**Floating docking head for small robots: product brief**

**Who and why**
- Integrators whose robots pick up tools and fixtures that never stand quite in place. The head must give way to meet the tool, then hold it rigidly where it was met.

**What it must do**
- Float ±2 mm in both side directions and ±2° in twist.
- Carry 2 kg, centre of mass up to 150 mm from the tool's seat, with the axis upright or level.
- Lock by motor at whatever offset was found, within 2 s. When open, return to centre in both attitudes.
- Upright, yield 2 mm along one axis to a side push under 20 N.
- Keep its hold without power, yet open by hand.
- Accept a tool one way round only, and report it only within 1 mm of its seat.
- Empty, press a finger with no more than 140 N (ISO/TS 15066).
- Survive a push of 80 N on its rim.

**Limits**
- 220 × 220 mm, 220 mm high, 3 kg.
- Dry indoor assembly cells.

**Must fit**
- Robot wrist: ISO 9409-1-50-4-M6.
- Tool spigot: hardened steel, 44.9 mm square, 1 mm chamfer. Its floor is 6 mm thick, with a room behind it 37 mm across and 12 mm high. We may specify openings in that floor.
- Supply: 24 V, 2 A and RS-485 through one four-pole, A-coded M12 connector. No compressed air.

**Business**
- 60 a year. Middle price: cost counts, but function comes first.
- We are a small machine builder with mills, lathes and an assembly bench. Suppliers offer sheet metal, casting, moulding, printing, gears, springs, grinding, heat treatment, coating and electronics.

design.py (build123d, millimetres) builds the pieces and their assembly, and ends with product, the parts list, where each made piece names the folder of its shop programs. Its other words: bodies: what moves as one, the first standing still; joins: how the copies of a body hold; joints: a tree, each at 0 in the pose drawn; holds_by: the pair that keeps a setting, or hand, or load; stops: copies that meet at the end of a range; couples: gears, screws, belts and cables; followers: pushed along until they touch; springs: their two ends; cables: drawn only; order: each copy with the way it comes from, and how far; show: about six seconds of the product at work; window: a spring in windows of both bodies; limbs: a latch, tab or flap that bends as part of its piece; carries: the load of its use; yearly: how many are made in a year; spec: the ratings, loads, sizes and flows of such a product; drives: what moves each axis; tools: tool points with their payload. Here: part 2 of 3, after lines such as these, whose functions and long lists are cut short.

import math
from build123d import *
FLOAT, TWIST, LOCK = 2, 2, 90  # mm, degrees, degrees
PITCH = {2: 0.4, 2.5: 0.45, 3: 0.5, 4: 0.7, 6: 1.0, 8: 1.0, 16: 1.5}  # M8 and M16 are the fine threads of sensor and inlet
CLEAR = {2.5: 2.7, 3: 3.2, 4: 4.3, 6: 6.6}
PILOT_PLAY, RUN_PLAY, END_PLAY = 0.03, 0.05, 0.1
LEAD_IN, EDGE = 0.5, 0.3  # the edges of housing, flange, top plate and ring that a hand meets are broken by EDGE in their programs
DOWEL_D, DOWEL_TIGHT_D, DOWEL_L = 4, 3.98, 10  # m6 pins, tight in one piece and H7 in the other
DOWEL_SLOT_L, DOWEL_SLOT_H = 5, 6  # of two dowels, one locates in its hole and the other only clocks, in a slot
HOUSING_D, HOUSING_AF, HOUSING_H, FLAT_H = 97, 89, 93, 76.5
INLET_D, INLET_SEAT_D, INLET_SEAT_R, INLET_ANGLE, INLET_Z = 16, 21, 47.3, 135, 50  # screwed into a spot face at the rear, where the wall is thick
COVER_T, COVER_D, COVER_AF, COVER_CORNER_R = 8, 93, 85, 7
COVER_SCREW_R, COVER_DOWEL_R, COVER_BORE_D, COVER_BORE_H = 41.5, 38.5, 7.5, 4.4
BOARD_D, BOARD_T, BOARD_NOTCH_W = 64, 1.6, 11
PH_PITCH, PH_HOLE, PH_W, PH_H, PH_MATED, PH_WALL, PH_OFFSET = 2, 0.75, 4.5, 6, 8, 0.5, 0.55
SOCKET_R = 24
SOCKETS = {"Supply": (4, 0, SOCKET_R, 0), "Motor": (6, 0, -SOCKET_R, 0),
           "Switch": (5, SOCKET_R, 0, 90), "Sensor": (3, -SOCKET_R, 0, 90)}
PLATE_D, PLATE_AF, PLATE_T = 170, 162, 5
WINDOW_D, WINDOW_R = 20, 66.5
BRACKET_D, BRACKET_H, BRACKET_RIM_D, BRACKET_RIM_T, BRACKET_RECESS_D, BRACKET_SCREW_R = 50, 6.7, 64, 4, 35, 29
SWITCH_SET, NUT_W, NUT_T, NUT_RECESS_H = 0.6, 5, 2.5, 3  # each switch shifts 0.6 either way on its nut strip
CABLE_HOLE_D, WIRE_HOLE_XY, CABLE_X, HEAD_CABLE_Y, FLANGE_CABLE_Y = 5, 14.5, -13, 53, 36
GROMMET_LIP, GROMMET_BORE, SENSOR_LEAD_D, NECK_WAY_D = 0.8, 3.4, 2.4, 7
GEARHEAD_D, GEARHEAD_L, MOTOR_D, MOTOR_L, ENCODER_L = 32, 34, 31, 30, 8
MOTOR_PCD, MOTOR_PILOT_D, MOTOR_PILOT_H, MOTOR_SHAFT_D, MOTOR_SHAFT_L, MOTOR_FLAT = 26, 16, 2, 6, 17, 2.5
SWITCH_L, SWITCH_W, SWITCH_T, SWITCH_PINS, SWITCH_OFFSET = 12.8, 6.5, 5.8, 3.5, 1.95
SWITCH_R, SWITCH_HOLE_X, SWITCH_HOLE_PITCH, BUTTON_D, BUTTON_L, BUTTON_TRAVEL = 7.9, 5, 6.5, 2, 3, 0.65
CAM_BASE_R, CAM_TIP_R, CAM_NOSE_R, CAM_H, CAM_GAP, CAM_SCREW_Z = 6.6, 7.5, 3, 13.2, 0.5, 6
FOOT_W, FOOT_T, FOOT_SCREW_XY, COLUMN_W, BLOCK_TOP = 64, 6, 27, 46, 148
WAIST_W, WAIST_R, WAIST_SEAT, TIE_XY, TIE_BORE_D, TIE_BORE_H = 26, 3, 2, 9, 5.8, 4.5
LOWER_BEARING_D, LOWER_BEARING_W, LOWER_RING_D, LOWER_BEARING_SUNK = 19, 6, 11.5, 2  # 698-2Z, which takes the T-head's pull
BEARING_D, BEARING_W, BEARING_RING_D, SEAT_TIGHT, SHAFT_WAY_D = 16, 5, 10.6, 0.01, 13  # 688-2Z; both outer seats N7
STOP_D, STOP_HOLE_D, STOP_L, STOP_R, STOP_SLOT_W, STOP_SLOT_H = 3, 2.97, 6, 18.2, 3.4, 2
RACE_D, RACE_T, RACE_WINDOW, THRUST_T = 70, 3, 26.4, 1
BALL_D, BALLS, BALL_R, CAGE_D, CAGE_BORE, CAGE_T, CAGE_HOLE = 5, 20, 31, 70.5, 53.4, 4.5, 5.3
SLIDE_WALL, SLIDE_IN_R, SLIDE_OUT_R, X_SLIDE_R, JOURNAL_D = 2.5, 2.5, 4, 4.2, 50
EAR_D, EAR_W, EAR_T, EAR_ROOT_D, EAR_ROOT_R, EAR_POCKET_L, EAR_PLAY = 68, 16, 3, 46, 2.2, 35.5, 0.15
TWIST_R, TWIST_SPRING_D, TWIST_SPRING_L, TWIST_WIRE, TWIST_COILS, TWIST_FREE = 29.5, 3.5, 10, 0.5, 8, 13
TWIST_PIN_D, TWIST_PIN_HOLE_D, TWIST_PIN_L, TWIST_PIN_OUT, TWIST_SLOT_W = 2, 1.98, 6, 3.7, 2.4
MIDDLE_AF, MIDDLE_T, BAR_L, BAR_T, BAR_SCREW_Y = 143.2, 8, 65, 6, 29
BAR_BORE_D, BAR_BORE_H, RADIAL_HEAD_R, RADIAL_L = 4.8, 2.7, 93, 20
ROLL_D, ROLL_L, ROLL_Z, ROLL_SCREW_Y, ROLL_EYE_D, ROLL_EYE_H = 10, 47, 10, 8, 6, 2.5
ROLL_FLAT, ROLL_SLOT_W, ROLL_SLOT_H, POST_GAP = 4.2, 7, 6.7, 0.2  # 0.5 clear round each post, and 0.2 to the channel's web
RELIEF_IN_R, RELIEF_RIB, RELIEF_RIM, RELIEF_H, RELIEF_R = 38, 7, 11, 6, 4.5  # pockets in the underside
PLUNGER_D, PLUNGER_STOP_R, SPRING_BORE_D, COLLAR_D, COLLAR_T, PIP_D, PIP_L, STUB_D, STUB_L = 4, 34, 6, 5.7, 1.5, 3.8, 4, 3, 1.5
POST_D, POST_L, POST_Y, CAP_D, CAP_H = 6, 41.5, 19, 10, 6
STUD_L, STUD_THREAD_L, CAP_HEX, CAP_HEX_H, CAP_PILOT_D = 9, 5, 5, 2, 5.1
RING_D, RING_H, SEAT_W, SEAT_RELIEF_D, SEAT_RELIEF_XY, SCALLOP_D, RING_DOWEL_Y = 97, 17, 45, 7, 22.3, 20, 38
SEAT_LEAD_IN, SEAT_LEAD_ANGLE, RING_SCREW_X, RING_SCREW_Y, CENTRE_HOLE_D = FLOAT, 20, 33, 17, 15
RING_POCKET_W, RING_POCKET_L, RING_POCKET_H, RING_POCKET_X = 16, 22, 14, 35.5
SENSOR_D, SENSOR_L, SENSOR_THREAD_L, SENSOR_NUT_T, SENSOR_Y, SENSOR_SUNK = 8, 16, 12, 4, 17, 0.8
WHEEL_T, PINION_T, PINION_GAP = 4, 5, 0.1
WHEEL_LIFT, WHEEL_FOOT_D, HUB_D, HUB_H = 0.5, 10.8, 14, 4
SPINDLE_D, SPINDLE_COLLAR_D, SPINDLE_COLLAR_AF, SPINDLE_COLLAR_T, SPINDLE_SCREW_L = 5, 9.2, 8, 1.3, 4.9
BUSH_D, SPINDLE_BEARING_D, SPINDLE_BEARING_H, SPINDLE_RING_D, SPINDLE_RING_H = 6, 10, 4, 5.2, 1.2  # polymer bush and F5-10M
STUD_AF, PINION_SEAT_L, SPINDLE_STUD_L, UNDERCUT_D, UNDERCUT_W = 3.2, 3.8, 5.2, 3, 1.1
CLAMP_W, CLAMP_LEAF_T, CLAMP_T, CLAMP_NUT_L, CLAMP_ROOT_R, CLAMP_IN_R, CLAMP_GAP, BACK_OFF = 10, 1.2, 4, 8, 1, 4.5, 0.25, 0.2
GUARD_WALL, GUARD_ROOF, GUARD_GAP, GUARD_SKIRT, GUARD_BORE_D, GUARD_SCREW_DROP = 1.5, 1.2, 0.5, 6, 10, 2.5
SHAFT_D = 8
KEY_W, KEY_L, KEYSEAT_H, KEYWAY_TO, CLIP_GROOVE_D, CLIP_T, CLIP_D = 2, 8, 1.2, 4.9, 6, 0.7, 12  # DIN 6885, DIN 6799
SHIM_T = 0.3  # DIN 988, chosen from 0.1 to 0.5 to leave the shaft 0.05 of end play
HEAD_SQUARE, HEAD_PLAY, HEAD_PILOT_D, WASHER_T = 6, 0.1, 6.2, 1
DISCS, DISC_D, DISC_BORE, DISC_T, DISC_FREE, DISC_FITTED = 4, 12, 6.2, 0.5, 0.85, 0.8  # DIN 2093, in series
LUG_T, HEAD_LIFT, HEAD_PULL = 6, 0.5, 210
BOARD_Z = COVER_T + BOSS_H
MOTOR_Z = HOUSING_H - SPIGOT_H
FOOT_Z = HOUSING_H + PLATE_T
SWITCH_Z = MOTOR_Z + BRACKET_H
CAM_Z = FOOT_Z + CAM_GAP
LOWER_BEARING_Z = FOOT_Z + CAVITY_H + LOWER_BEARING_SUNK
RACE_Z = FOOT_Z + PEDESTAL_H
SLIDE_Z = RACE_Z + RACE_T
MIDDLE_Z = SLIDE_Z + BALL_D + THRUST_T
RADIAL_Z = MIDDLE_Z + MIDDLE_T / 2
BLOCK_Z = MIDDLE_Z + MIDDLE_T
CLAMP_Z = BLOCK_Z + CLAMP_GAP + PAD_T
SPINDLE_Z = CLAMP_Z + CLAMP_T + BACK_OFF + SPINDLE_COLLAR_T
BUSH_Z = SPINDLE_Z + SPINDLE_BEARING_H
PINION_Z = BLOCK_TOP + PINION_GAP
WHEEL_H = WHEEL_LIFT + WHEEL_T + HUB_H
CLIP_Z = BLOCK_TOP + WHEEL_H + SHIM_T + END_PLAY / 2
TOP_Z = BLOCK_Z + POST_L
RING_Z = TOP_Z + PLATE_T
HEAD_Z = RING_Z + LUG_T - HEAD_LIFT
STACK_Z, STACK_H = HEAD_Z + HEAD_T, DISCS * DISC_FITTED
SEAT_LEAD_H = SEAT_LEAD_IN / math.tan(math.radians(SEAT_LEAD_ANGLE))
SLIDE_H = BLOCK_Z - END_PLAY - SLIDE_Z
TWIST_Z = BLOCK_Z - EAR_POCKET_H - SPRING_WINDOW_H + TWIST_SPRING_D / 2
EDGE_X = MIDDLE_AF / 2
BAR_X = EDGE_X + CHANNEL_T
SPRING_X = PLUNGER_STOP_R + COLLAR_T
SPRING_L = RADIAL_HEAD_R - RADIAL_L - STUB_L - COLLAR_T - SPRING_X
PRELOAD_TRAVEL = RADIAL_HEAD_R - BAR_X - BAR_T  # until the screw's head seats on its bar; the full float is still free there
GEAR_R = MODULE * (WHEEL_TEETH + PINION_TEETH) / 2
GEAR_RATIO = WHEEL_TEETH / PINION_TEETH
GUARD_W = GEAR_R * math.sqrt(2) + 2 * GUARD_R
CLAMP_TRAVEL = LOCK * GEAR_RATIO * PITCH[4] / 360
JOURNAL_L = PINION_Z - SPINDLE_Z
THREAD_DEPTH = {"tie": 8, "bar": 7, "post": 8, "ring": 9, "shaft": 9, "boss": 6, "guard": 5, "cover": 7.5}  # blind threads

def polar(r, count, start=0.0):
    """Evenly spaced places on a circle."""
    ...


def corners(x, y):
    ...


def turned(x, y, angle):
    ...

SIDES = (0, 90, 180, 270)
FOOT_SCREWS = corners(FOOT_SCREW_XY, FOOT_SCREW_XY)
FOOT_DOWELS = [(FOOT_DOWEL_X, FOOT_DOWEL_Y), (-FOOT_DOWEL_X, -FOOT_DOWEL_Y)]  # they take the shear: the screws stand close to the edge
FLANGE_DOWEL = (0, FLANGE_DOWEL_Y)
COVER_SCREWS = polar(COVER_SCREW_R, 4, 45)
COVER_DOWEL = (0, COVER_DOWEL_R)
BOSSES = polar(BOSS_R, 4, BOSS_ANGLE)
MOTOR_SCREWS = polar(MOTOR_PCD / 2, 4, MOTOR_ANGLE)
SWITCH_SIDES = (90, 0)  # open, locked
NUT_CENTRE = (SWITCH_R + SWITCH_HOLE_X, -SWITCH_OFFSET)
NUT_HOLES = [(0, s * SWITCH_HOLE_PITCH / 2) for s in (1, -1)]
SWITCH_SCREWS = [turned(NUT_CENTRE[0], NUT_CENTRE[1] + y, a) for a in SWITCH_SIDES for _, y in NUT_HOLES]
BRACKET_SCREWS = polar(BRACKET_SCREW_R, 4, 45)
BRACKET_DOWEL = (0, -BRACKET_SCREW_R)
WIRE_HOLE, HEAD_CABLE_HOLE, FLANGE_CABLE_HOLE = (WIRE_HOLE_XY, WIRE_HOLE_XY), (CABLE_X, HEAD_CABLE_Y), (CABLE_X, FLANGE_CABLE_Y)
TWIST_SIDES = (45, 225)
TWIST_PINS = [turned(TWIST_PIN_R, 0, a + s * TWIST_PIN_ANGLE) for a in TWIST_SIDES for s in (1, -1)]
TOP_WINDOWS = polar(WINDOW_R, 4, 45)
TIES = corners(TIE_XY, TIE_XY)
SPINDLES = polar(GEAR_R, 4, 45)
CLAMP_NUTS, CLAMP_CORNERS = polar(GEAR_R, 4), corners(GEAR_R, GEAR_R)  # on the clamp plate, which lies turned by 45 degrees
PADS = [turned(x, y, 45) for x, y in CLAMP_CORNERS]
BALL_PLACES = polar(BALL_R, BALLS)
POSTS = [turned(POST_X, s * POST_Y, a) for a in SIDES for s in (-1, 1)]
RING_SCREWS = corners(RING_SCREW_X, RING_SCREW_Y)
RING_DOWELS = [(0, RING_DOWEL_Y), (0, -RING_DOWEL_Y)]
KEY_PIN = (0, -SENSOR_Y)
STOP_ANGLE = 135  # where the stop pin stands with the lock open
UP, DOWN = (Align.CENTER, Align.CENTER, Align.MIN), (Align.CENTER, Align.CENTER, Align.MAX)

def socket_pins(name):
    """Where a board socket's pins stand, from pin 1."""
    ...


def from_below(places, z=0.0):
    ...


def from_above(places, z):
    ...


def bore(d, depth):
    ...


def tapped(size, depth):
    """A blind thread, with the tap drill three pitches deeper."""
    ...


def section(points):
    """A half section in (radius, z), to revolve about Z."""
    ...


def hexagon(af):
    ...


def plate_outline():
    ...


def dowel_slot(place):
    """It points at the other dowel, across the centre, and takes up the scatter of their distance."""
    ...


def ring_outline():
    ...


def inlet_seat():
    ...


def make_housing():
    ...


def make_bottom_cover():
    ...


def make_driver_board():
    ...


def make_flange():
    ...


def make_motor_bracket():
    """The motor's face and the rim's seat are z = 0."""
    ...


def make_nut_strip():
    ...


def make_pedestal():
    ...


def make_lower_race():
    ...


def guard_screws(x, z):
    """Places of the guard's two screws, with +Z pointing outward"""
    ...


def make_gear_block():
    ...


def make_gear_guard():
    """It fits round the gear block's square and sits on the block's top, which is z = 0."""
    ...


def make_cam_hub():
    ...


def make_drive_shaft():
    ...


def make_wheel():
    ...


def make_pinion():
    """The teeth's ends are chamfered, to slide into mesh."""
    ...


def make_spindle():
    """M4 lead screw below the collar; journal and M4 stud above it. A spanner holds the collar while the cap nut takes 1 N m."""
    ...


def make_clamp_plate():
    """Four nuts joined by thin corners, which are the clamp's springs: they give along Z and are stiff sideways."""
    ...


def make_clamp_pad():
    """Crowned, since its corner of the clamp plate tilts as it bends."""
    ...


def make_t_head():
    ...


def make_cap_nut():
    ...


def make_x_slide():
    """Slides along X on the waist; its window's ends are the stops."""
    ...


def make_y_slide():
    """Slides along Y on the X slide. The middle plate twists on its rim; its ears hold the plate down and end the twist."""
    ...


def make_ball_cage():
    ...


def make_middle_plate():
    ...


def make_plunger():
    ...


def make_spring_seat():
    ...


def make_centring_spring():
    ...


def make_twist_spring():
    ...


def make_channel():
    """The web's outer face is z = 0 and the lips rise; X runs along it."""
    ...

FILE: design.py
def make_bar():
    with BuildPart() as part:
        Box(BAR_L, MIDDLE_T, BAR_T, align=UP)
        Hole(2)
        with Locations(from_above([(BAR_SCREW_Y, 0), (-BAR_SCREW_Y, 0)], BAR_T)):
            CounterBoreHole(CLEAR[2.5] / 2, BAR_BORE_D / 2, BAR_BORE_H)
    return part.part


def make_roll():
    """Lies along X with its flat up. It stiffens the channel; its slots straddle the posts, or their screws' heads below the plate."""
    with BuildPart() as part:
        Cylinder(ROLL_D / 2, ROLL_L, rotation=(0, 90, 0))
        with Locations((0, 0, ROLL_FLAT)):
            Box(ROLL_L, ROLL_D, ROLL_D, align=UP, mode=Mode.SUBTRACT)
        with Locations(from_above([(POST_Y, 0), (-POST_Y, 0)], ROLL_FLAT)):
            Box(ROLL_SLOT_W, ROLL_D, ROLL_SLOT_H, align=DOWN, mode=Mode.SUBTRACT)
        with Locations((ROLL_SCREW_Y, 0), (-ROLL_SCREW_Y, 0)):
            Hole(2.5 / 2)
        with Locations([Pos(s * ROLL_L / 2, 0, 0) * Rot(0, s * 90, 0) for s in (1, -1)]):
            bore(ROLL_EYE_D, ROLL_EYE_H)
    return part.part


def post_section():
    r, top = POST_D / 2, POST_L + STUD_L
    return [(0, 0), (r - EDGE, 0), (r, EDGE), (r, POST_L), (2, POST_L), (2, top - LEAD_IN), (2 - LEAD_IN, top), (0, top)]


def make_post():
    with BuildPart() as part:
        revolve(section(post_section()), Axis.Z)
        with Locations(from_below([(0, 0)])):
            tapped(3, THREAD_DEPTH["post"])
    return part.part


def make_top_plate():
    with BuildPart() as part:
        extrude(plate_outline(), PLATE_T)
        for places, d in ((TOP_WINDOWS, WINDOW_D), (POSTS + RING_SCREWS, CLEAR[4]), (RING_DOWELS + [KEY_PIN], DOWEL_TIGHT_D),
                          ([(0, 0)], CENTRE_HOLE_D), ([(0, SENSOR_Y)], SENSOR_D)):
            with Locations(places):
                Hole(d / 2)
    return part.part


def make_ring():
    with BuildPart() as part:
        extrude(ring_outline(), RING_H)
        Box(SEAT_W, SEAT_W, RING_H, align=UP, mode=Mode.SUBTRACT)
        # The lead-in is steep enough to shift and twist the head even when dry.
        with BuildSketch(Plane.XY.offset(RING_H - SEAT_LEAD_H)):
            Rectangle(SEAT_W, SEAT_W)
        with BuildSketch(Plane.XY.offset(RING_H)):
            Rectangle(SEAT_W + 2 * SEAT_LEAD_IN, SEAT_W + 2 * SEAT_LEAD_IN)
        loft(ruled=True, mode=Mode.SUBTRACT)
        for places, d in ((corners(SEAT_RELIEF_XY, SEAT_RELIEF_XY), SEAT_RELIEF_D), (RING_DOWELS, DOWEL_D)):
            with Locations(places):
                Hole(d / 2)
        extrude(dowel_slot(RING_DOWELS[0]), DOWEL_SLOT_H, mode=Mode.SUBTRACT)
        with BuildSketch():
            with Locations((RING_POCKET_X, 0), (-RING_POCKET_X, 0)):
                RectangleRounded(RING_POCKET_W, RING_POCKET_L, RELIEF_R)
        extrude(amount=RING_POCKET_H, mode=Mode.SUBTRACT)
        with Locations(from_below(RING_SCREWS)):
            tapped(4, THREAD_DEPTH["ring"])
    return part.part


# ---- Bought pieces
def make_cap_screw(size, length):
    """ISO 4762"""
    head, key = {2: (3.8, 1.5), 2.5: (4.5, 2), 3: (5.5, 2.5), 4: (7, 3), 6: (10, 5)}[size]
    with BuildPart() as part:
        Cylinder(head / 2, size, align=UP)
        Cylinder(size / 2, length, align=DOWN)
        chamfer([part.edges().sort_by(Axis.Z)[k] for k in (0, -1)], size / 10)
        extrude(Pos(0, 0, size) * hexagon(key), -0.55 * size, mode=Mode.SUBTRACT)
    return part.part


def make_button_screw(size, length):
    """ISO 7380"""
    head, high, key = {2.5: (4.7, 1.4, 1.5), 4: (7.6, 2.2, 2.5)}[size]
    with BuildPart() as part:
        with BuildSketch(Plane.XZ):
            with BuildLine():
                Polyline((0.2 * head, high), (0, high), (0, -length), (size / 2, -length), (size / 2, 0), (head / 2, 0), (head / 2, 0.15 * high))
                RadiusArc((head / 2, 0.15 * high), (0.2 * head, high), -0.55 * head)
            make_face()
        revolve(axis=Axis.Z)
        extrude(Pos(0, 0, high) * hexagon(key), -0.6 * high, mode=Mode.SUBTRACT)
    return part.part


def make_motor_screw():
    """ISO 10642 M3x12"""
    with BuildPart() as part:
        revolve(section([(0, 0), (3.36, 0), (1.5, -1.86), (1.5, -12), (0, -12)]), Axis.Z)
        extrude(hexagon(2), -1.3, mode=Mode.SUBTRACT)
    return part.part


def make_set_screw():
    """ISO 4026 M3x4"""
    with BuildPart() as part:
        Cylinder(1.5, 4, align=DOWN)
        chamfer(part.edges().sort_by(Axis.Z)[0], 0.35)
        extrude(hexagon(1.5), -1.5, mode=Mode.SUBTRACT)
    return part.part


def make_dowel(d, length):
    """ISO 2338"""
    with BuildPart() as part:
        Cylinder(d / 2, length, align=UP)
        chamfer(part.edges().filter_by(GeomType.CIRCLE), d / 10)
    return part.part


def make_plain_ring(outside, inside, high):
    """A washer, or one ring of a bearing"""
    with BuildPart() as part:
        Cylinder(outside / 2, high, align=UP)
        Hole(inside / 2)
    return part.part


def make_disc_stack():
    """Two pairs of disc springs, as fitted; both ends bear with their outer rims."""
    out, hole, land, cone = DISC_D / 2, DISC_BORE / 2, EDGE, DISC_FITTED - DISC_T
    pair = [(out - land, 0), (out, 0), (out, DISC_T), (hole + land, DISC_FITTED), (out, DISC_FITTED + cone), (out, 2 * DISC_FITTED),
            (out - land, 2 * DISC_FITTED), (hole, DISC_FITTED + DISC_T), (hole, cone)]
    with BuildPart() as part:
        for k in range(DISCS // 2):
            revolve(section([(r, z + 2 * k * DISC_FITTED) for r, z in pair]), Axis.Z)
    return part.part


def make_ball():
    with BuildPart() as part:
        Sphere(BALL_D / 2)
    return part.part


def make_key():
    with BuildPart() as part:
        with BuildSketch(Plane.YZ):
            SlotOverall(KEY_L, KEY_W, rotation=90)
        extrude(amount=KEY_W)
    return part.part


def make_clip():
    with BuildPart() as part:
        with BuildSketch():
            Circle(CLIP_D / 2)
            Circle(CLIP_GROOVE_D / 2, mode=Mode.SUBTRACT)
            Rectangle(CLIP_D, 0.88 * CLIP_GROOVE_D, align=(Align.MIN, Align.CENTER), mode=Mode.SUBTRACT)
        extrude(amount=CLIP_T)
    return part.part


def make_gearmotor_case():
    """The face is z = 0; gearhead, motor and encoder cap hang below it."""
    with BuildPart() as part:
        Cylinder(GEARHEAD_D / 2, GEARHEAD_L, align=DOWN)
        Cylinder(MOTOR_D / 2, GEARHEAD_L + MOTOR_L, align=DOWN)
        Cylinder(MOTOR_D / 2 - 0.5, GEARHEAD_L + MOTOR_L + ENCODER_L, align=DOWN)
        Cylinder((MOTOR_PILOT_D - PILOT_PLAY) / 2, MOTOR_PILOT_H, align=UP)
        with Locations((0, 0, MOTOR_PILOT_H)):
            bore(MOTOR_SHAFT_D + RUN_PLAY, MOTOR_PILOT_H + 10)
        with Locations(MOTOR_SCREWS):
            bore(3, 6)
    return part.part


def make_gearmotor_output():
    with BuildPart() as part:
        with Locations((0, 0, -10)):
            Cylinder(MOTOR_SHAFT_D / 2, MOTOR_SHAFT_L + 10, align=UP)
        chamfer(part.edges().sort_by(Axis.Z)[-1], EDGE)
        with Locations((0, -MOTOR_FLAT - 1, MOTOR_SHAFT_L)):
            Box(MOTOR_SHAFT_D, 2, 12, align=DOWN, mode=Mode.SUBTRACT)
    return part.part


def make_switch_case():
    """Lies on its side; the button comes out of the origin's face toward -X."""
    with BuildPart() as part:
        with Locations((SWITCH_W / 2, -SWITCH_OFFSET)):
            Box(SWITCH_W, SWITCH_L, SWITCH_T, align=UP)
        with Locations([(SWITCH_W + SWITCH_PINS / 2, y - SWITCH_OFFSET, SWITCH_T / 2) for y in (-5.08, 0, 5.08)]):
            Box(SWITCH_PINS, 0.4, 0.9)
        with Locations([(SWITCH_HOLE_X, y - SWITCH_OFFSET) for _, y in NUT_HOLES]):
            Hole(1.05)
        with Locations(Pos(0, 0, SWITCH_T / 2) * Rot(0, -90, 0)):
            bore(BUTTON_D + RUN_PLAY, BUTTON_L - (SWITCH_R - CAM_TIP_R))
    return part.part


def make_switch_button():
    with BuildPart() as part:
        Cylinder(BUTTON_D / 2, BUTTON_L, align=UP)
        fillet(part.edges().sort_by(Axis.Z)[0], 0.9)
    return part.part


def make_sensor():
    """The sensing face is z = 0; the lead leaves the tail sideways."""
    with BuildPart() as part:
        Cylinder(SENSOR_D / 2, SENSOR_THREAD_L, align=DOWN)
        Cylinder((SENSOR_D - 1.5) / 2, SENSOR_L, align=DOWN)
    return part.part


def make_thin_nut(af, size, high):
    with BuildPart() as part:
        extrude(hexagon(af), high)
        Hole(size / 2)
    return part.part


def make_inlet():
    """M12 A-coded plug with an M16x1.5 thread and its own O-ring; z = 0 is its seat, +Z points out."""
    with BuildPart() as part:
        revolve(section([(0, -10), (5, -10), (5, -8), (INLET_D / 2, -8), (INLET_D / 2, 0), (6, 0), (6, 15), (4.2, 15), (4.2, 6), (0, 6)]), Axis.Z)
        extrude(hexagon(17), 4)
        with Locations(from_above(polar(2.5, 4, 45), 6)):
            Cylinder(0.5, 7, align=UP)
    return part.part


def make_grommet(inside, length):
    """A push-in rubber sleeve; its lip lies on z = 0."""
    with BuildPart() as part:
        Cylinder(CABLE_HOLE_D / 2 + GROMMET_LIP, GROMMET_LIP, align=UP)
        Cylinder(CABLE_HOLE_D / 2 + END_PLAY, length, align=DOWN)
        Hole(inside / 2)
    return part.part


def make_socket(name):
    ways = SOCKETS[name][0]
    with BuildPart() as part:
        Box((ways + 1) * PH_PITCH, PH_W, PH_H, align=UP)
        with Locations((0, 0, PH_H)):
            Box((ways + 1) * PH_PITCH - 2 * PH_WALL, PH_W - 2 * PH_WALL, PH_H - 2, align=DOWN, mode=Mode.SUBTRACT)
            with Locations((0, PH_W / 2)):
                Box(PH_PITCH, PH_W, PH_H - 2, align=DOWN, mode=Mode.SUBTRACT)
        with Locations((0, PH_OFFSET)), GridLocations(PH_PITCH, 0, ways, 1):
            Cylinder(0.32, 3.4, align=DOWN)
    return part.part


def make_plug(name):
    ways = SOCKETS[name][0]
    with BuildPart() as part:
        with Locations((0, 0, 2)):
            Box((ways + 1) * PH_PITCH - 2 * PH_WALL + 0.06, PH_W - 2 * PH_WALL, PH_MATED - 2, align=UP)  # its ends grip in the header
            with Locations((0, PH_WALL)):
                Box(PH_PITCH, PH_W - 2 * PH_WALL, PH_MATED - 2, align=UP)  # the polarising rib
        with Locations((0, 0, PH_MATED)):
            Box((ways + 1) * PH_PITCH, PH_W, 1, align=DOWN)
    return part.part


def radial(angle, x, y=0.0, z=0.0):
    """A place on one of the four sides, with its +Z pointing outward and its X along the side."""
    return Rot(0, 0, angle) * Location(Plane((x, y, RADIAL_Z + z), x_dir=(0, 1, 0), z_dir=(1, 0, 0)))


def on_board(name):
    _, x, y, turn = SOCKETS[name]
    return Pos(x, y, BOARD_Z + BOARD_T) * Rot(0, 0, turn) * Pos(0, -PH_OFFSET)


if __name__ == "__main__":
    flip = Rot(180, 0, 0)
    dowel, cap_nut, button, switch = make_dowel(DOWEL_D, DOWEL_L), make_cap_nut(), make_switch_button(), make_switch_case()
    bush, twist_pin = make_plain_ring(BUSH_D, SPINDLE_D, BLOCK_TOP - BUSH_Z), make_dowel(TWIST_PIN_D, TWIST_PIN_L)
    thrust_ring = make_plain_ring(SPINDLE_BEARING_D, SPINDLE_RING_D, SPINDLE_RING_H)
    thrust_cage = make_plain_ring(SPINDLE_BEARING_D, SPINDLE_D, SPINDLE_BEARING_H - SPINDLE_RING_H)
    spindle, pinion, pad, ball, post, roll = make_spindle(), make_pinion(), make_clamp_pad(), make_ball(), make_post(), make_roll()
    plunger, spring, seat, channel, bar = make_plunger(), make_centring_spring(), make_spring_seat(), make_channel(), make_bar()
    m2x12, m25x10, m3x6, m3x10, m3x14, m3x16, m4x10, m4x12, m4x20, m6x20 = (
        make_cap_screw(*s) for s in ((2, 12), (2.5, 10), (3, 6), (3, 10), (3, 14), (3, 16), (4, 10), (4, 12), (4, RADIAL_L), (6, 20)))
    roll_screw, motor_screw = make_button_screw(2.5, 8), make_motor_screw()
    relief_grommet, nut_strip, twist_spring = make_grommet(SENSOR_LEAD_D, PLATE_T), make_nut_strip(), make_twist_spring()
    button_z = SWITCH_Z + SWITCH_T / 2
    assembly = Compound(children=[
        Location() * make_housing(),  # Housing-1
        Location() * make_bottom_cover(),  # Bottom cover-1
        Pos(0, 0, BOARD_Z) * make_driver_board(),  # Driver board-1
        Pos(0, 0, HOUSING_H) * make_flange(),  # Flange-1
        Pos(0, 0, MOTOR_Z) * make_motor_bracket(),  # Motor bracket-1
        *[Rot(0, 0, a) * Pos(*NUT_CENTRE, MOTOR_Z + NUT_RECESS_H - NUT_T) * nut_strip for a in SWITCH_SIDES],  # Nut strip
        Pos(0, 0, FOOT_Z) * make_pedestal(),  # Pedestal-1
        Pos(0, 0, RACE_Z) * make_lower_race(),  # Lower race-1
        Pos(0, 0, BLOCK_Z) * make_gear_block(),  # Gear block-1
        Pos(0, 0, CAM_Z) * make_cam_hub(),  # Cam hub-1
        Pos(0, 0, LOWER_BEARING_Z) * make_drive_shaft(),  # Drive shaft-1
        Pos(0, 0, BLOCK_TOP) * make_wheel(),  # Wheel-1
        Pos(0, 0, BLOCK_TOP) * make_gear_guard(),  # Gear guard-1
        Pos(0, 0, HEAD_Z) * make_t_head(),  # T-head-1
        *[Pos(x, y, SPINDLE_Z) * spindle for x, y in SPINDLES],  # Spindle
        *[Pos(x, y, PINION_Z) * pinion for x, y in SPINDLES],  # Pinion
        *[Pos(x, y, PINION_Z + PINION_T) * cap_nut for x, y in SPINDLES],  # Cap nut
        *[Pos(x, y, RING_Z) * cap_nut for x, y in POSTS],  # Cap nut
        *[Pos(x, y, BUSH_Z) * bush for x, y in SPINDLES],  # Spindle bush
        *[Pos(x, y, BUSH_Z - SPINDLE_RING_H) * thrust_ring for x, y in SPINDLES],  # Thrust ring
        *[Pos(x, y, SPINDLE_Z) * thrust_cage for x, y in SPINDLES],  # Thrust cage
        Pos(0, 0, CLAMP_Z) * Rot(0, 0, 45) * make_clamp_plate(),  # Clamp plate-1
        *[Pos(x, y, BLOCK_Z + CLAMP_GAP) * pad for x, y in PADS],  # Clamp pad
        Pos(0, 0, SLIDE_Z) * make_x_slide(),  # X slide-1
        Pos(0, 0, SLIDE_Z) * make_y_slide(),  # Y slide-1
        Pos(0, 0, SLIDE_Z) * make_ball_cage(),  # Ball cage-1
        *[Pos(x, y, SLIDE_Z + BALL_D / 2) * ball for x, y in BALL_PLACES],  # Ball
        Pos(0, 0, MIDDLE_Z - THRUST_T) * make_plain_ring(RACE_D, JOURNAL_D, THRUST_T),  # Upper race-1
        Pos(0, 0, MIDDLE_Z) * make_middle_plate(),  # Middle plate-1
        *[radial(a, PLUNGER_STOP_R) * plunger for a in SIDES],  # Plunger
        *[radial(a, SPRING_X) * spring for a in SIDES],  # Centring spring
        *[Rot(0, 0, a) * Pos(TWIST_R, TWIST_SPRING_L / 2, TWIST_Z) * Rot(90, 0, 0) * twist_spring for a in TWIST_SIDES],  # Twist spring
        *[Pos(x, y, SLIDE_Z + SLIDE_H - EAR_T - TWIST_PIN_OUT) * twist_pin for x, y in TWIST_PINS],  # Twist pin
        *[radial(a, RADIAL_HEAD_R - RADIAL_L) * flip * seat for a in SIDES],  # Spring seat
        *[radial(a, RADIAL_HEAD_R) * m4x20 for a in SIDES],  # Radial screw
        *[radial(a, BAR_X) * flip * channel for a in SIDES],  # Channel
        *[radial(a, BAR_X) * bar for a in SIDES],  # Bar
        *[radial(a, BAR_X + BAR_T - BAR_BORE_H, s * BAR_SCREW_Y) * m25x10 for a in SIDES for s in (-1, 1)],  # Bar screw
        *[radial(a, EDGE_X - ROLL_FLAT, 0, s * ROLL_Z) * roll for a in SIDES for s in (-1, 1)],  # Roll
        *[radial(a, BAR_X, y, z) * roll_screw for a in SIDES for y, z in corners(ROLL_SCREW_Y, ROLL_Z)],  # Roll screw
        *[Pos(x, y, BLOCK_Z) * post for x, y in POSTS],  # Post
        *[place * m3x14 for place in from_below(POSTS, MIDDLE_Z)],  # Post screw
        Pos(0, 0, TOP_Z) * make_top_plate(),  # Top plate-1
        Pos(0, 0, RING_Z) * make_ring(),  # Ring-1
        *[place * m4x12 for place in from_below(RING_SCREWS, TOP_Z)],  # Ring screw
        Pos(0, SENSOR_Y, RING_Z - SENSOR_SUNK) * make_sensor(),  # Part sensor-1
        Pos(0, SENSOR_Y, TOP_Z - SENSOR_NUT_T) * make_thin_nut(13, SENSOR_D, SENSOR_NUT_T),  # Sensor nut-1
        Pos(0, 0, MOTOR_Z) * make_gearmotor_case(),  # Gearmotor case-1
        Pos(0, 0, MOTOR_Z) * make_gearmotor_output(),  # Gearmotor output-1
        *[Pos(x, y, SWITCH_Z - 0.04) * motor_screw for x, y in MOTOR_SCREWS],  # Motor screw
        *[place * m3x10 for place in from_below(BRACKET_SCREWS, MOTOR_Z - BRACKET_RIM_T)],  # Bracket screw
        Pos(0, -MOTOR_FLAT - 4, CAM_Z + CAM_SCREW_Z) * Rot(90, 0, 0) * make_set_screw(),  # Set screw-1
        *[Rot(0, 0, a) * Pos(SWITCH_R, 0, SWITCH_Z) * switch for a in SWITCH_SIDES],  # End switch
        *[Rot(0, 0, a) * Pos(CAM_TIP_R - out, 0, button_z) * Rot(0, 90, 0) * button for a, out in zip(SWITCH_SIDES, (0, BUTTON_TRAVEL))],  # Switch button
        *[Pos(x, y, SWITCH_Z + SWITCH_T) * m2x12 for x, y in SWITCH_SCREWS],  # Switch screw
        Pos(0, 0, LOWER_BEARING_Z) * make_plain_ring(LOWER_BEARING_D, LOWER_RING_D + 0.4, LOWER_BEARING_W),  # Lower bearing outer-1
        Pos(0, 0, LOWER_BEARING_Z) * make_plain_ring(LOWER_RING_D, SHAFT_D, LOWER_BEARING_W),  # Lower bearing inner-1
        Pos(0, 0, BLOCK_TOP - BEARING_W) * make_plain_ring(BEARING_D, BEARING_RING_D + 0.4, BEARING_W),  # Bearing outer-1
        Pos(0, 0, BLOCK_TOP - BEARING_W) * make_plain_ring(BEARING_RING_D, SHAFT_D, BEARING_W),  # Bearing inner-1
        Pos(SHAFT_D / 2 - KEYSEAT_H, 0, BLOCK_TOP + WHEEL_H / 2) * make_key(),  # Key-1
        Pos(0, 0, BLOCK_TOP + WHEEL_H) * make_plain_ring(HUB_D, SHAFT_D + RUN_PLAY, SHIM_T),  # Shim-1
        Pos(0, 0, CLIP_Z) * make_clip(),  # Clip-1
        Pos(*turned(STOP_R, 0, STOP_ANGLE), BLOCK_TOP + WHEEL_LIFT + WHEEL_T - STOP_L) * make_dowel(STOP_D, STOP_L),  # Stop pin-1
        Pos(0, 0, STACK_Z) * make_disc_stack(),  # Disc springs-1
        Pos(0, 0, STACK_Z + STACK_H) * make_plain_ring(DISC_D, CLEAR[4], WASHER_T),  # Head washer-1
        Pos(0, 0, STACK_Z + STACK_H + WASHER_T) * make_button_screw(4, 8),  # Head screw-1
        *[Pos(x, y, FOOT_Z + FOOT_T) * m6x20 for x, y in FOOT_SCREWS],  # Foot screw
        *[Pos(x, y, BLOCK_TOP - TIE_BORE_H) * m3x16 for x, y in TIES],  # Tie screw
        *[place * roll_screw for place in guard_screws(GUARD_W / 2, BLOCK_TOP - GUARD_SCREW_DROP)],  # Guard screw
        *[place * m4x10 for place in from_below(COVER_SCREWS, COVER_BORE_H)],  # Cover screw
        *[Pos(x, y, BOARD_Z + BOARD_T) * m3x6 for x, y in BOSSES],  # Board screw
        Pos(*COVER_DOWEL, COVER_T - DOWEL_L / 2) * dowel,  # Dowel-1
        Pos(*FLANGE_DOWEL, HOUSING_H - DOWEL_L / 2) * dowel,  # Dowel-2
        *[Pos(x, y, FOOT_Z - DOWEL_L / 2) * dowel for x, y in FOOT_DOWELS],  # Dowel
        *[Pos(x, y, RING_Z - DOWEL_L / 2) * dowel for x, y in RING_DOWELS],  # Dowel
        Pos(*BRACKET_DOWEL, MOTOR_Z - BRACKET_RIM_T) * dowel,  # Dowel-7
        Pos(*KEY_PIN, TOP_Z) * dowel,  # Key pin-1
        Pos(*WIRE_HOLE, SWITCH_Z) * make_grommet(GROMMET_BORE, BRACKET_H + BRACKET_RIM_T),  # Grommet-1
        Pos(*FLANGE_CABLE_HOLE, FOOT_Z) * relief_grommet,  # Relief grommet-1
        Pos(*HEAD_CABLE_HOLE, BLOCK_Z) * relief_grommet,  # Relief grommet-2
        inlet_seat() * make_inlet(),  # Inlet-1
        on_board("Supply") * make_socket("Supply"),  # Supply socket-1
        on_board("Motor") * make_socket("Motor"),  # Motor socket-1
        on_board("Switch") * make_socket("Switch"),  # Switch socket-1
        on_board("Sensor") * make_socket("Sensor"),  # Sensor socket-1
        on_board("Supply") * make_plug("Supply"),  # Supply plug-1
        on_board("Motor") * make_plug("Motor"),  # Motor plug-1
        on_board("Switch") * make_plug("Switch"),  # Switch plug-1
        on_board("Sensor") * make_plug("Sensor"),  # Sensor plug-1
    ])


def copies(name, first, last=None):
    """Names of copies: 1 to first, or first to last."""
    return [f"{name}-{k}" for k in (range(first, last + 1) if last else range(1, first + 1))]


def made(name, material, finish, **more):
    return {name: {"folder": name.lower().replace(" ", "_").replace("-", "_"), "material": material, "finish": finish, **more}}


def thread(male, d, z0, z1, x=0.0, y=0.0, pitch=None):
    return {"male": male, "d": d, "pitch": pitch or PITCH[d], "from": [x, y, z0], "to": [x, y, z1]}


def put(names, way, travel):
    return {"put": [names] if isinstance(names, str) else names, "from": way, "travel": travel}


def outward(angle):
    return [round(v) for v in turned(1, 0, angle)] + [0]


def at_side(angle, x):
    return [*turned(x, 0, angle), RADIAL_Z]


def leaf_box(x, y):
    """The thin corner of the clamp plate that holds this pad."""
    near, far = CLAMP_NUT_L / 2 + CLAMP_ROOT_R, GEAR_R + CLAMP_W
    xs, ys = (sorted(math.copysign(reach, side) for reach in (near, far)) for side in (x, y))
    return [[xs[0], ys[0], -1], [xs[1], ys[1], CLAMP_T]]


def bow(start, end, z, way):
    """Half a turn of cable between two upright runs, with its crown at z; way is 1 over the top and -1 underneath."""
    rise = way * math.dist(start, end) / 2
    crown = [(start[0] + end[0]) / 2, (start[1] + end[1]) / 2, z]
    return [["frame", [*start, z - rise], [0, 0, way]], ["frame", crown, [end[0] - start[0], end[1] - start[1], 0]], ["frame", [*end, z - rise], [0, 0, -way]]]


def service_loop(down, up, plug):
    """Spare lead, so that the cover and its board hang 45 below the housing while the plugs are pulled."""
    return [*bow(down, up, 36, -1), *bow(up, plug, 70, 1), ["frame", [*plug, PLUG_Z], BENEATH]]


def inlet_wire(side, pin):
    """One of the inlet's four flying leads; they arch over one another to the supply plug."""
    up = turned(28, side, INLET_ANGLE)
    return [["frame", [*turned(INLET_SEAT_R - 10, side, INLET_ANGLE), INLET_Z], [*turned(-1, 0, INLET_ANGLE), 0]],
            *bow(up, pin, INLET_Z + 11 + math.dist(up, pin) / 2, 1), ["frame", [*pin, PLUG_Z], BENEATH]]


def switch_lead(terminal, hole, up, plug):
    return [*bow(terminal, hole, TERMINAL_Z + 0.4 + math.dist(terminal, hole) / 2, 1), ["frame", [*hole, MOTOR_Z - BRACKET_RIM_T], BENEATH], *service_loop(hole, up, plug)]


ALU, STAINLESS = "aluminium 6061-T6", "stainless steel 303"
GREY, DARK, BLACK, MATT = "#7d7d78 anodised", "#505050 anodised", "#2c2c2c anodised", "#858583 matt stainless steel"
DARK_BRONZE = "#38342e blackened bronze"
ABOVE, BENEATH = [0, 0, 1], [0, 0, -1]
GEARMOTOR = "planetary gear motor 32 mm, 24 V 8 W, 216:1, 24 rpm, 1.9 N m, with Hall encoder"
THRUST_BEARING = "miniature thrust ball bearing F5-10M, 5x10x4"
SWITCH = "subminiature micro switch D2F-01, 30 V 0.1 A"
PLUG_Z = BOARD_Z + BOARD_T + PH_MATED
ENCODER_Z = MOTOR_Z - GEARHEAD_L - MOTOR_L - ENCODER_L / 2
TERMINAL_R, TERMINAL_Z = SWITCH_R + SWITCH_W + SWITCH_PINS - 1, SWITCH_Z + SWITCH_T / 2
SENSOR_LEAD_Z = RING_Z - SENSOR_SUNK - (SENSOR_L + SENSOR_THREAD_L) / 2
TWIST_ENDS = [[[*turned(TWIST_R, s * TWIST_SPRING_L / 2, a), TWIST_Z] for s in (1, -1)] for a in TWIST_SIDES]
PRELOAD_ANGLE = math.floor(PRELOAD_TRAVEL / PITCH[4] * 360)
STACK_TRAVEL = DISCS * (DISC_FITTED - DISC_T)
NUMBERED_SIDES = list(enumerate(SIDES, 1))

product = {
    "name": "Stacked-plate actuator module (floating docking head with motor lock)",
    "yearly": 60,
    "pieces": {
        **made("Housing", ALU, GREY), **made("Bottom cover", ALU, GREY), **made("Flange", ALU, GREY),
        **made("Motor bracket", ALU, GREY), **made("Nut strip", "mild steel S235", "blackened steel"),
        **made("Pedestal", ALU, DARK), **made("Gear block", ALU, DARK), **made("Gear guard", ALU, DARK), **made("Middle plate", ALU, GREY),
        **made("Top plate", ALU, GREY), **made("Ring", ALU, GREY), **made("Bar", ALU, GREY),
        **made("Channel", "aluminium 5052-H32", GREY), **made("Roll", ALU, BLACK),
        **made("Lower race", "tool steel O1", "blackened steel"), **made("Ball cage", "acetal (POM)", "black plastic"),
        **made("X slide", "steel C45", "blackened steel"), **made("Y slide", "phosphor bronze", DARK_BRONZE),
        **made("Plunger", "phosphor bronze", "bronze"), **made("Spring seat", "brass C360", "brass"),
        **made("Centring spring", "spring steel", "steel"), **made("Twist spring", "spring steel", "steel"),
        **made("Post", STAINLESS, MATT, threads=[thread(True, 4, POST_L + STUD_L, POST_L + STUD_L - STUD_THREAD_L)]),
        **made("Cap nut", STAINLESS, MATT, threads=[thread(False, 4, 0, CAP_H - CAP_HEX_H)]),
        **made("Spindle", STAINLESS, "stainless steel", threads=[
            thread(True, 4, -SPINDLE_COLLAR_T - SPINDLE_SCREW_L, -SPINDLE_COLLAR_T - UNDERCUT_W),
            thread(True, 4, JOURNAL_L + PINION_SEAT_L + SPINDLE_STUD_L, JOURNAL_L + PINION_SEAT_L + UNDERCUT_W)]),
        **made("Clamp plate", "phosphor bronze", DARK_BRONZE, threads=[thread(False, 4, 0, CLAMP_T, x, y) for x, y in CLAMP_NUTS]),
        **made("Clamp pad", "phosphor bronze", "bronze"),
        **made("Wheel", "brass C360", "brass"), **made("Pinion", "brass C360", "brass"),
        **made("Drive shaft", STAINLESS, "stainless steel"), **made("Cam hub", "steel C45", "blackened steel"),
        **made("T-head", "stainless steel 420", "stainless steel"), **made("Driver board", "FR4", "green"),
        "Gearmotor case": {"bought": GEARMOTOR, "finish": "zinc steel", "material": "steel", "grams": 210,
                           "threads": [thread(False, 3, 0, -6, x, y) for x, y in MOTOR_SCREWS]},
        "Gearmotor output": {"bought": GEARMOTOR, "finish": "steel", "material": "steel", "grams": 6},
        "End switch": {"bought": SWITCH, "finish": "black plastic", "material": "PBT-GF30", "grams": 0.5},
        "Switch button": {"bought": SWITCH, "finish": "white plastic", "material": "acetal (POM)", "grams": 0.02},
        "Part sensor": {"bought": "inductive proximity sensor M8x1 x 16, flush, side lead, PNP, 10-30 V 10 mA", "finish": "stainless steel", "material": "stainless steel 303",
                        "grams": 5, "threads": [thread(True, SENSOR_D, 0, -SENSOR_THREAD_L)]},
        "Sensor nut": {"bought": "ISO4035 M8x1", "finish": "nickel"},
        "Inlet": {"bought": "M12 power and bus inlet socket, A-coded, 4 poles, 24 V 4 A, front mounting by M16x1.5", "finish": "nickel", "material": "brass", "grams": 15,
                  "threads": [thread(True, INLET_D, -8, 0)]},
        **{f"{name} socket": {"bought": f"JST PH header B{ways}B-PH-K, 2 A", "finish": "white plastic", "material": "PA6", "grams": 0.3} for name, (ways, *_) in SOCKETS.items()},
        **{f"{name} plug": {"bought": f"JST PH plug PHR-{ways}, 2 A", "finish": "white plastic", "material": "PA6", "grams": 0.3} for name, (ways, *_) in SOCKETS.items()},
        "Grommet": {"bought": f"push-in cable grommet for a {CABLE_HOLE_D} mm hole, long sleeve cut to length", "finish": "black rubber", "material": "rubber", "grams": 0.2},
        "Relief grommet": {"bought": f"push-in strain-relief grommet for a {CABLE_HOLE_D} mm hole and a {SENSOR_LEAD_D} mm lead", "finish": "black rubber",
                           "material": "rubber", "grams": 0.1},
        "Shim": {"bought": f"shim ring DIN 988 {SHAFT_D}x{HUB_D}x{SHIM_T}", "finish": "steel", "material": "spring steel", "grams": 0.25},
        "Upper race": {"bought": "hardened thrust washer AS 5070", "finish": "steel", "material": "bearing steel 100Cr6", "grams": 15},
        "Key": {"bought": f"parallel key DIN 6885 A {KEY_W}x{KEY_W}x{KEY_L}", "finish": "steel", "material": "steel C45", "grams": 0.2},
        "Ball": {"bought": f"BALL {BALL_D}"}, "Clip": {"bought": f"DIN6799 {CLIP_GROOVE_D}"},
        "Bearing outer": {"bought": "BEARING 688"}, "Bearing inner": {"bought": "BEARING 688"},
        "Lower bearing outer": {"bought": "BEARING 698"}, "Lower bearing inner": {"bought": "BEARING 698"},
        "Thrust ring": {"bought": THRUST_BEARING, "finish": "steel", "material": "bearing steel 100Cr6", "grams": 0.5},
        "Thrust cage": {"bought": THRUST_BEARING, "finish": "steel", "material": "bearing steel 100Cr6", "grams": 0.8},
        "Spindle bush": {"bought": "self-lubricating polymer plain bush 5x6x5", "finish": "dark grey plastic", "material": "PA6-GF30", "grams": 0.06},
        "Disc springs": {"bought": f"{DISCS} disc springs DIN 2093 {DISC_D}x{DISC_BORE}x{DISC_T} in series, {DISCS * DISC_FREE:g} free, {HEAD_PULL} N at 2.8", "finish": "blackened steel",
                         "material": "spring steel", "grams": 1.3},
        "Twist pin": {"bought": f"ISO2338 {TWIST_PIN_D}x{TWIST_PIN_L}"}, "Key pin": {"bought": f"ISO2338 {DOWEL_D}x{DOWEL_L}"},
        "Dowel": {"bought": f"ISO2338 {DOWEL_D}x{DOWEL_L}"}, "Stop pin": {"bought": f"ISO2338 {STOP_D}x{STOP_L}"},
        "Radial screw": {"bought": f"ISO4762 M4x{RADIAL_L}", "finish": "nickel"},
        "Bar screw": {"bought": "ISO4762 M2.5x10", "finish": "nickel"}, "Roll screw": {"bought": "ISO7380 M2.5x8", "finish": "nickel"},

        "Foot screw": {"bought": "ISO4762 M6x20", "finish": MATT}, "Tie screw": {"bought": "ISO4762 M3x16"},
        "Guard screw": {"bought": "ISO7380 M2.5x8", "finish": "nickel"},
        "Post screw": {"bought": "ISO4762 M3x14"}, "Ring screw": {"bought": "ISO4762 M4x12"}, "Cover screw": {"bought": "ISO4762 M4x10"},
        "Bracket screw": {"bought": "ISO4762 M3x10"},
        "Board screw": {"bought": "ISO4762 M3x6"}, "Switch screw": {"bought": "ISO4762 M2x12"}, "Motor screw": {"bought": "ISO10642 M3x12"},
        "Set screw": {"bought": "ISO4026 M3x4"}, "Head screw": {"bought": "ISO7380 M4x8", "finish": "nickel"},
        "Head washer": {"bought": "large washer ISO 7093 M4, 4.3x12x1", "finish": "zinc steel", "material": "steel", "grams": 0.8},
    },
    "bodies": {
        "frame": ["Housing-1"],
        "lock shaft": ["Drive shaft-1", "Gearmotor output-1", "Cam hub-1", "Set screw-1", "Wheel-1", "Key-1", "Shim-1", "Clip-1", "Stop pin-1",
                       "Disc springs-1", "Head washer-1", "Head screw-1", "Lower bearing inner-1", "Bearing inner-1"],
        "t-head": ["T-head-1"],
        **{f"spindle {k}": [f"Spindle-{k}", f"Pinion-{k}", f"Cap nut-{k}", f"Thrust cage-{k}"] for k in range(1, 5)},
        "clamp": ["Clamp plate-1", *copies("Clamp pad", 4)],
        "x slide": ["X slide-1"],
        "y slide": ["Y slide-1", *copies("Twist pin", 4), "Ball cage-1", *copies("Ball", BALLS)],
        "head": ["Middle plate-1", "Upper race-1", "Top plate-1", "Ring-1", "Key pin-1", "Part sensor-1", "Sensor nut-1", "Relief grommet-2", *copies("Channel", 4), *copies("Bar", 4),
                 *copies("Bar screw", 8), *copies("Roll", 8), *copies("Roll screw", 16), *copies("Post", 8), *copies("Post screw", 8),
                 *copies("Cap nut", 5, 12), *copies("Ring screw", 4), *copies("Dowel", 5, 6), *copies("Centring spring", 4), *copies("Twist spring", 2)],
        **{f"plunger {k}": [f"Plunger-{k}"] for k in range(1, 5)},
        # A spring seat is only pushed by its screw's tip and need not turn with it
        **{f"radial screw {k}": [f"Radial screw-{k}", f"Spring seat-{k}"] for k in range(1, 5)},
        "open button": ["Switch button-1"], "locked button": ["Switch button-2"],
    },
    # Set screw, head screw, inlet and the spindles' cap nuts go in with medium thread locker, which is not listed as a join
    "joins": [
        ["Lower bearing outer-1", "Pedestal-1", "press"], ["Lower bearing inner-1", "Drive shaft-1", "press"], ["Bearing outer-1", "Gear block-1", "press"],
        *[[bush, "Gear block-1", "press"] for bush in copies("Spindle bush", 4)], *[[pin, "Y slide-1", "press"] for pin in copies("Twist pin", 4)],
        ["Key pin-1", "Top plate-1", "press"], ["Upper race-1", "Middle plate-1", "glue"],
        ["Stop pin-1", "Wheel-1", "press"], ["Dowel-1", "Housing-1", "press"], ["Dowel-2", "Housing-1", "press"],
        ["Dowel-3", "Flange-1", "press"], ["Dowel-4", "Flange-1", "press"], ["Dowel-5", "Top plate-1", "press"], ["Dowel-6", "Top plate-1", "press"],
        ["Dowel-7", "Flange-1", "press"], ["Grommet-1", "Motor bracket-1", "press"],
        ["Relief grommet-1", "Flange-1", "press"], ["Relief grommet-2", "Middle plate-1", "press"],
        *[[pad, "Clamp plate-1", "glue"] for pad in copies("Clamp pad", 4)],
        *[[f"{name} socket-1", "Driver board-1", "solder"] for name in SOCKETS],
        # The plugs are held by their headers' friction locks and pull out by hand
        *[[f"{name} plug-1", f"{name} socket-1", "press"] for name in SOCKETS],
    ],
    "joints": [
        {"name": "lock", "type": "hinge", "on": "frame", "moves": "lock shaft", "at": [0, 0, BLOCK_TOP], "axis": BENEATH, "range": [0, LOCK]},
        {"name": "lift", "type": "slide", "on": "lock shaft", "moves": "t-head", "at": [0, 0, HEAD_Z], "axis": ABOVE, "range": [0, STACK_TRAVEL]},
        *[{"name": f"spindle {k}", "type": "hinge", "on": "frame", "moves": f"spindle {k}", "at": [x, y, BLOCK_TOP], "axis": ABOVE}
          for k, (x, y) in enumerate(SPINDLES, 1)],
        {"name": "clamp", "type": "slide", "on": "frame", "moves": "clamp", "at": [0, 0, CLAMP_Z], "axis": BENEATH, "range": [0, CLAMP_TRAVEL]},
        {"name": "float x", "type": "slide", "on": "frame", "moves": "x slide", "at": [0, 0, RADIAL_Z], "axis": [1, 0, 0], "range": [-FLOAT, FLOAT]},
        {"name": "float y", "type": "slide", "on": "x slide", "moves": "y slide", "at": [0, 0, RADIAL_Z], "axis": [0, 1, 0], "range": [-FLOAT, FLOAT]},
        {"name": "twist", "type": "hinge", "on": "y slide", "moves": "head", "at": [0, 0, RADIAL_Z], "axis": ABOVE, "range": [-TWIST, TWIST]},
        *[{"name": f"plunger {k}", "type": "slide", "on": "head", "moves": f"plunger {k}", "at": at_side(a, PLUNGER_STOP_R), "axis": outward(a),
           "range": [0, FLOAT + 0.2]} for k, a in NUMBERED_SIDES],
        # A nylon patch (DIN 267-28), not drawn, keeps each radial screw set. The range is the working one: 8 turns further back the screw comes out
        *[{"name": f"preload {k}", "type": "screw", "on": "head", "moves": f"radial screw {k}", "at": at_side(a, BAR_X), "axis": outward(a + 180),
           "pitch": PITCH[4], "range": [0, PRELOAD_ANGLE], "holds_by": [f"Radial screw-{k}", f"Bar-{k}"]} for k, a in NUMBERED_SIDES],
        # Each switch is set to trip 0.15 before the cam's crest, about 10 degrees before the stop; the encoder counts the rest, at a creep.
        {"name": "open switch", "type": "slide", "on": "frame", "moves": "open button", "at": [0, SWITCH_R, TERMINAL_Z], "axis": [0, 1, 0], "range": [-BUTTON_TRAVEL, 0]},
        {"name": "locked switch", "type": "slide", "on": "frame", "moves": "locked button", "at": [SWITCH_R, 0, TERMINAL_Z], "axis": [1, 0, 0], "range": [0, BUTTON_TRAVEL]},
    ],
    "stops": [
        *[{"joint": "lock", "at": end, "between": ["Stop pin-1", "Gear block-1"]} for end in (0, LOCK)],
        {"joint": "lift", "at": 0, "between": ["T-head-1", "Drive shaft-1"]},
        *[{"joint": "float x", "at": end, "between": ["X slide-1", "Pedestal-1"]} for end in (-FLOAT, FLOAT)],
        *[{"joint": "float y", "at": end, "between": ["Y slide-1", "X slide-1"]} for end in (-FLOAT, FLOAT)],
        *[{"joint": f"preload {k}", "at": PRELOAD_ANGLE, "between": [f"Radial screw-{k}", f"Bar-{k}"]} for k in range(1, 5)],
        *[{"joint": "twist", "at": end, "between": ["Middle plate-1", "Y slide-1"]} for end in (-TWIST, TWIST)],
    ],
    "couples": [
        *[{"follows": f"spindle {k}", "drive": "lock", "ratio": GEAR_RATIO, "between": [f"Pinion-{k}", "Wheel-1"]} for k in range(1, 5)],
        *[{"follows": "clamp", "drive": f"spindle {k}", "ratio": PITCH[4] / 360, "between": ["Clamp plate-1", f"Spindle-{k}"]} for k in range(1, 5)],
    ],
    "followers": [
        *[{"joint": f"plunger {k}", "between": [f"Plunger-{k}", "Pedestal-1"], "toward": -1} for k in range(1, 5)],
        *[{"joint": f"clamp leaf {k}", "between": [f"Clamp pad-{k}", "Middle plate-1"], "toward": -1} for k in range(1, 5)],
        {"joint": "open switch", "between": ["Switch button-1", "Cam hub-1"], "toward": -1},
        {"joint": "locked switch", "between": ["Switch button-2", "Cam hub-1"], "toward": -1},
    ],
    "limbs": [{"name": f"clamp leaf {k}", "of": "Clamp plate-1", "box": leaf_box(x, y), "at": [*turned(x / 2, y / 2, 45), CLAMP_Z + CLAMP_LEAF_T / 2],
               "axis": [*turned(y / GEAR_R, -x / GEAR_R, 45), 0], "range": [0, 2], "with": [f"Clamp pad-{k}"]} for k, (x, y) in enumerate(CLAMP_CORNERS, 1)],
    "springs": [
        {"copy": "Disc springs-1", "from": ["t-head", [0, 0, STACK_Z]], "to": ["lock shaft", [0, 0, STACK_Z + STACK_H]]},
        *[{"copy": f"Centring spring-{k}", "from": [f"plunger {k}", at_side(a, SPRING_X)], "to": [f"radial screw {k}", at_side(a, SPRING_X + SPRING_L)]}
          for k, a in NUMBERED_SIDES],
        *[{"copy": f"Twist spring-{k}", "from": ["y slide", start], "to": ["head", end], "window": True} for k, (start, end) in enumerate(TWIST_ENDS, 1)],
    ],
    # 14.7 mN m x 216 x 0.6 gives 1.9 N m; the driver's limit of 0.7 A gives 3 N m, which key, tang and stop pin bear.
    # Greased (friction 0.15), the ramps ask 1.2 N m in the first half of the turn; at its end the clamp asks 0.8 and the T-head's land 0.4.
    # With the socket empty the board's own circuit gives the motor no current, so that the T-head can't turn on a finger.
    "drives": [{"joint": "lock", "by": ["Gearmotor case-1", "Gearmotor output-1"], "rated": 1.9, "peak": 3, "speed": 144, "brake": False}],
    "tools": [{"on": "Ring-1", "at": [0, 0, RING_Z + RING_H], "payload_kg": 2}],
    # Rail +24 V, 2 A: from the external controller, whose stop button cuts it, by the M12 inlet (with 0 V and RS-485 A, B), wires 1 to 4, J1, fuse F1 and diode D1.
    #   Suppressor D2 takes the motor's braking energy. Without power the lock stays shut, until a 6 mm spanner on the shaft turns it and the gearhead back.
    # Rail +5 V, 30 mA: regulator U2 on the board, for the controller U3, the transceiver U4 and the encoder.
    # Motor, 0.45 A rated and 0.7 A at the limit: H-bridge U1, J2 pins 1 and 2, cable 5. Encoder: +5 V and inputs of U3, J2 pins 3 to 6, cable 5.
    #   All of the motor's current passes Q1, which the part sensor switches, so an empty head has none.
    #   More than 0.3 A, 1.2 N m, also needs Q2, which U3 holds off unless it has seen that sensor change.
    # Open and locked switches: inputs of U3, J3, cables 6 and 7. Part sensor: +24 V and a divider to U3, J4, cable 8, slack across the float.
    # Cables 5 to 8 are drawn as one line each: 6, 2, 2 and 3 cores, whose contacts go into their plugs after threading
    "cables": [
        *[{"d": 1.3, "finish": f"{colour} rubber", "through": inlet_wire(1.6 * (k - 1.5), pin)}
          for k, (colour, pin) in enumerate(zip(("brown", "blue", "white", "black"), socket_pins("Supply")))],
        {"d": 3, "finish": "red rubber", "through": [["frame", [*turned(MOTOR_D / 2 - 0.5, 0, 215), ENCODER_Z], [*turned(1, 0, 215), 0]],
                                                     ["frame", [*turned(27, 0, 215), ENCODER_Z + 12], ABOVE], ["frame", [-11, -21, ENCODER_Z + 24], [1, -0.4, 0]],
                                                     ["frame", [0, -SOCKET_R, ENCODER_Z + 12], BENEATH], ["frame", [0, -SOCKET_R, PLUG_Z], BENEATH]]},
        {"d": 1.4, "finish": "blue rubber", "through": switch_lead((SWITCH_OFFSET, TERMINAL_R), (WIRE_HOLE_XY - 0.6, WIRE_HOLE_XY + 0.6), (30, 17), (SOCKET_R, 3))},
        {"d": 1.4, "finish": "yellow rubber", "through": switch_lead((TERMINAL_R, -SWITCH_OFFSET), (WIRE_HOLE_XY + 0.6, WIRE_HOLE_XY - 0.6), (34, 8), (SOCKET_R, -3))},
        {"d": SENSOR_LEAD_D, "finish": "black rubber", "through": [
            ["head", [0, SENSOR_Y + 3.2, SENSOR_LEAD_Z], [0, 1, 0]], ["head", [-6, 43, SENSOR_LEAD_Z], [-0.4, 1, 0]], ["head", [CABLE_X, HEAD_CABLE_Y + 3, SENSOR_LEAD_Z - 14], BENEATH],
            ["head", [*HEAD_CABLE_HOLE, BLOCK_Z + 3], BENEATH], ["head", [*HEAD_CABLE_HOLE, MIDDLE_Z - 2], BENEATH], ["head", [CABLE_X + 9, HEAD_CABLE_Y, MIDDLE_Z - 11], [1, 0, 0]],
            ["frame", [CABLE_X + 18, 44.5, FOOT_Z + 13], [0, -1, -0.1]], ["frame", [CABLE_X + 9, FLANGE_CABLE_Y, FOOT_Z + 11], [-1, 0, 0]],
            ["frame", [*FLANGE_CABLE_HOLE, FOOT_Z + 2], BENEATH], *service_loop(FLANGE_CABLE_HOLE, (-33, 16), (-SOCKET_R, 0))]},
    ],
    "order": [
        {"put": ["Housing-1"]},
        put("Dowel-2", ABOVE, 10), put("Dowel-1", BENEATH, 16),
        put("Inlet-1", [*turned(1, 0, INLET_ANGLE), 0], 16),
        {"group": "deck", "steps": [
            {"put": ["Flange-1"]}, put(copies("Dowel", 3, 4), ABOVE, 10), put("Dowel-7", BENEATH, 10), put("Relief grommet-1", ABOVE, 8)]},
        put("@deck", ABOVE, 15),
        {"group": "shaft", "steps": [{"put": ["Drive shaft-1"]}, put(["Lower bearing outer-1", "Lower bearing inner-1"], ABOVE, 85)]},
        {"group": "column", "steps": [{"put": ["Pedestal-1"]}, put("@shaft", BENEATH, 100)]},
        put("@column", ABOVE, 20), put(copies("Foot screw", 4), ABOVE, 25),
        put("Lower race-1", ABOVE, 80), put("X slide-1", ABOVE, 80), put("Ball cage-1", ABOVE, 80), put(copies("Ball", BALLS), ABOVE, 20),
        {"group": "y slide", "steps": [{"put": ["Y slide-1"]}, put(copies("Twist pin", 4), BENEATH, 8)]},
        {"group": "float", "steps": [
            {"put": ["Middle plate-1"]}, put("Relief grommet-2", ABOVE, 8), put(copies("Twist spring", 2), ABOVE, 10), put("@y slide", ABOVE, 18),
            put("Upper race-1", BENEATH, 10),
            *[step for k, a in NUMBERED_SIDES for step in (
                put(f"Plunger-{k}", outward(a), 62), put(f"Centring spring-{k}", outward(a), 42), put(f"Spring seat-{k}", outward(a), 18),
                {"group": f"side {k}", "steps": [{"put": [f"Channel-{k}"]}, put(copies("Roll", 2 * k - 1, 2 * k), outward(a + 180), 15),
                                                 put(copies("Roll screw", 4 * k - 3, 4 * k), outward(a), 12)]},
                put(f"@side {k}", outward(a), 15), put(f"Bar-{k}", outward(a), 10), put(copies("Bar screw", 2 * k - 1, 2 * k), outward(a), 15),
                put(f"Radial screw-{k}", outward(a), 20))],
            put(copies("Post", 8), ABOVE, 20), put(copies("Post screw", 8), BENEATH, 30)]},
        put("@float", ABOVE, 85),
        {"group": "shoe", "steps": [
            {"put": ["Clamp plate-1"]}, put(copies("Clamp pad", 4), BENEATH, 5), put(copies("Spindle", 4), ABOVE, 8),
            *[put([f"Thrust cage-{k}", f"Thrust ring-{k}"], ABOVE, 22) for k in range(1, 5)]]},
        {"group": "gearbox", "steps": [
            {"put": ["Gear block-1"]}, put(["Bearing outer-1", "Bearing inner-1"], ABOVE, 10), put(copies("Spindle bush", 4), ABOVE, 8), put("@shoe", BENEATH, 28)]},
        put("@gearbox", ABOVE, 64), put(copies("Tie screw", 4), ABOVE, 25), put("Key-1", [1, 0, 0], 5),
        {"group": "wheel", "steps": [{"put": ["Wheel-1"]}, put("Stop pin-1", BENEATH, 8)]},
        put("@wheel", ABOVE, 48), put("Shim-1", ABOVE, 40), put("Clip-1", [-1, 0, 0], 12), put(copies("Pinion", 4), ABOVE, 12), put(copies("Cap nut", 4), ABOVE, 10),
        put("Gear guard-1", ABOVE, 52), put("Guard screw-1", [1, 0, 0], 12), put("Guard screw-2", [-1, 0, 0], 12),
        {"group": "top", "steps": [
            {"put": ["Top plate-1"]}, put([*copies("Dowel", 5, 6), "Key pin-1"], ABOVE, 10), put("Ring-1", ABOVE, 10), put(copies("Ring screw", 4), BENEATH, 15),
            {"group": "sensor", "steps": [{"put": ["Part sensor-1"]}, put("Sensor nut-1", ABOVE, 12)]}, put("@sensor", BENEATH, 10)]},
        put("@top", ABOVE, 28), put(copies("Cap nut", 5, 12), ABOVE, 10),
        put("T-head-1", ABOVE, 15), put("Disc springs-1", ABOVE, 10), put("Head washer-1", ABOVE, 10), put("Head screw-1", ABOVE, 16),
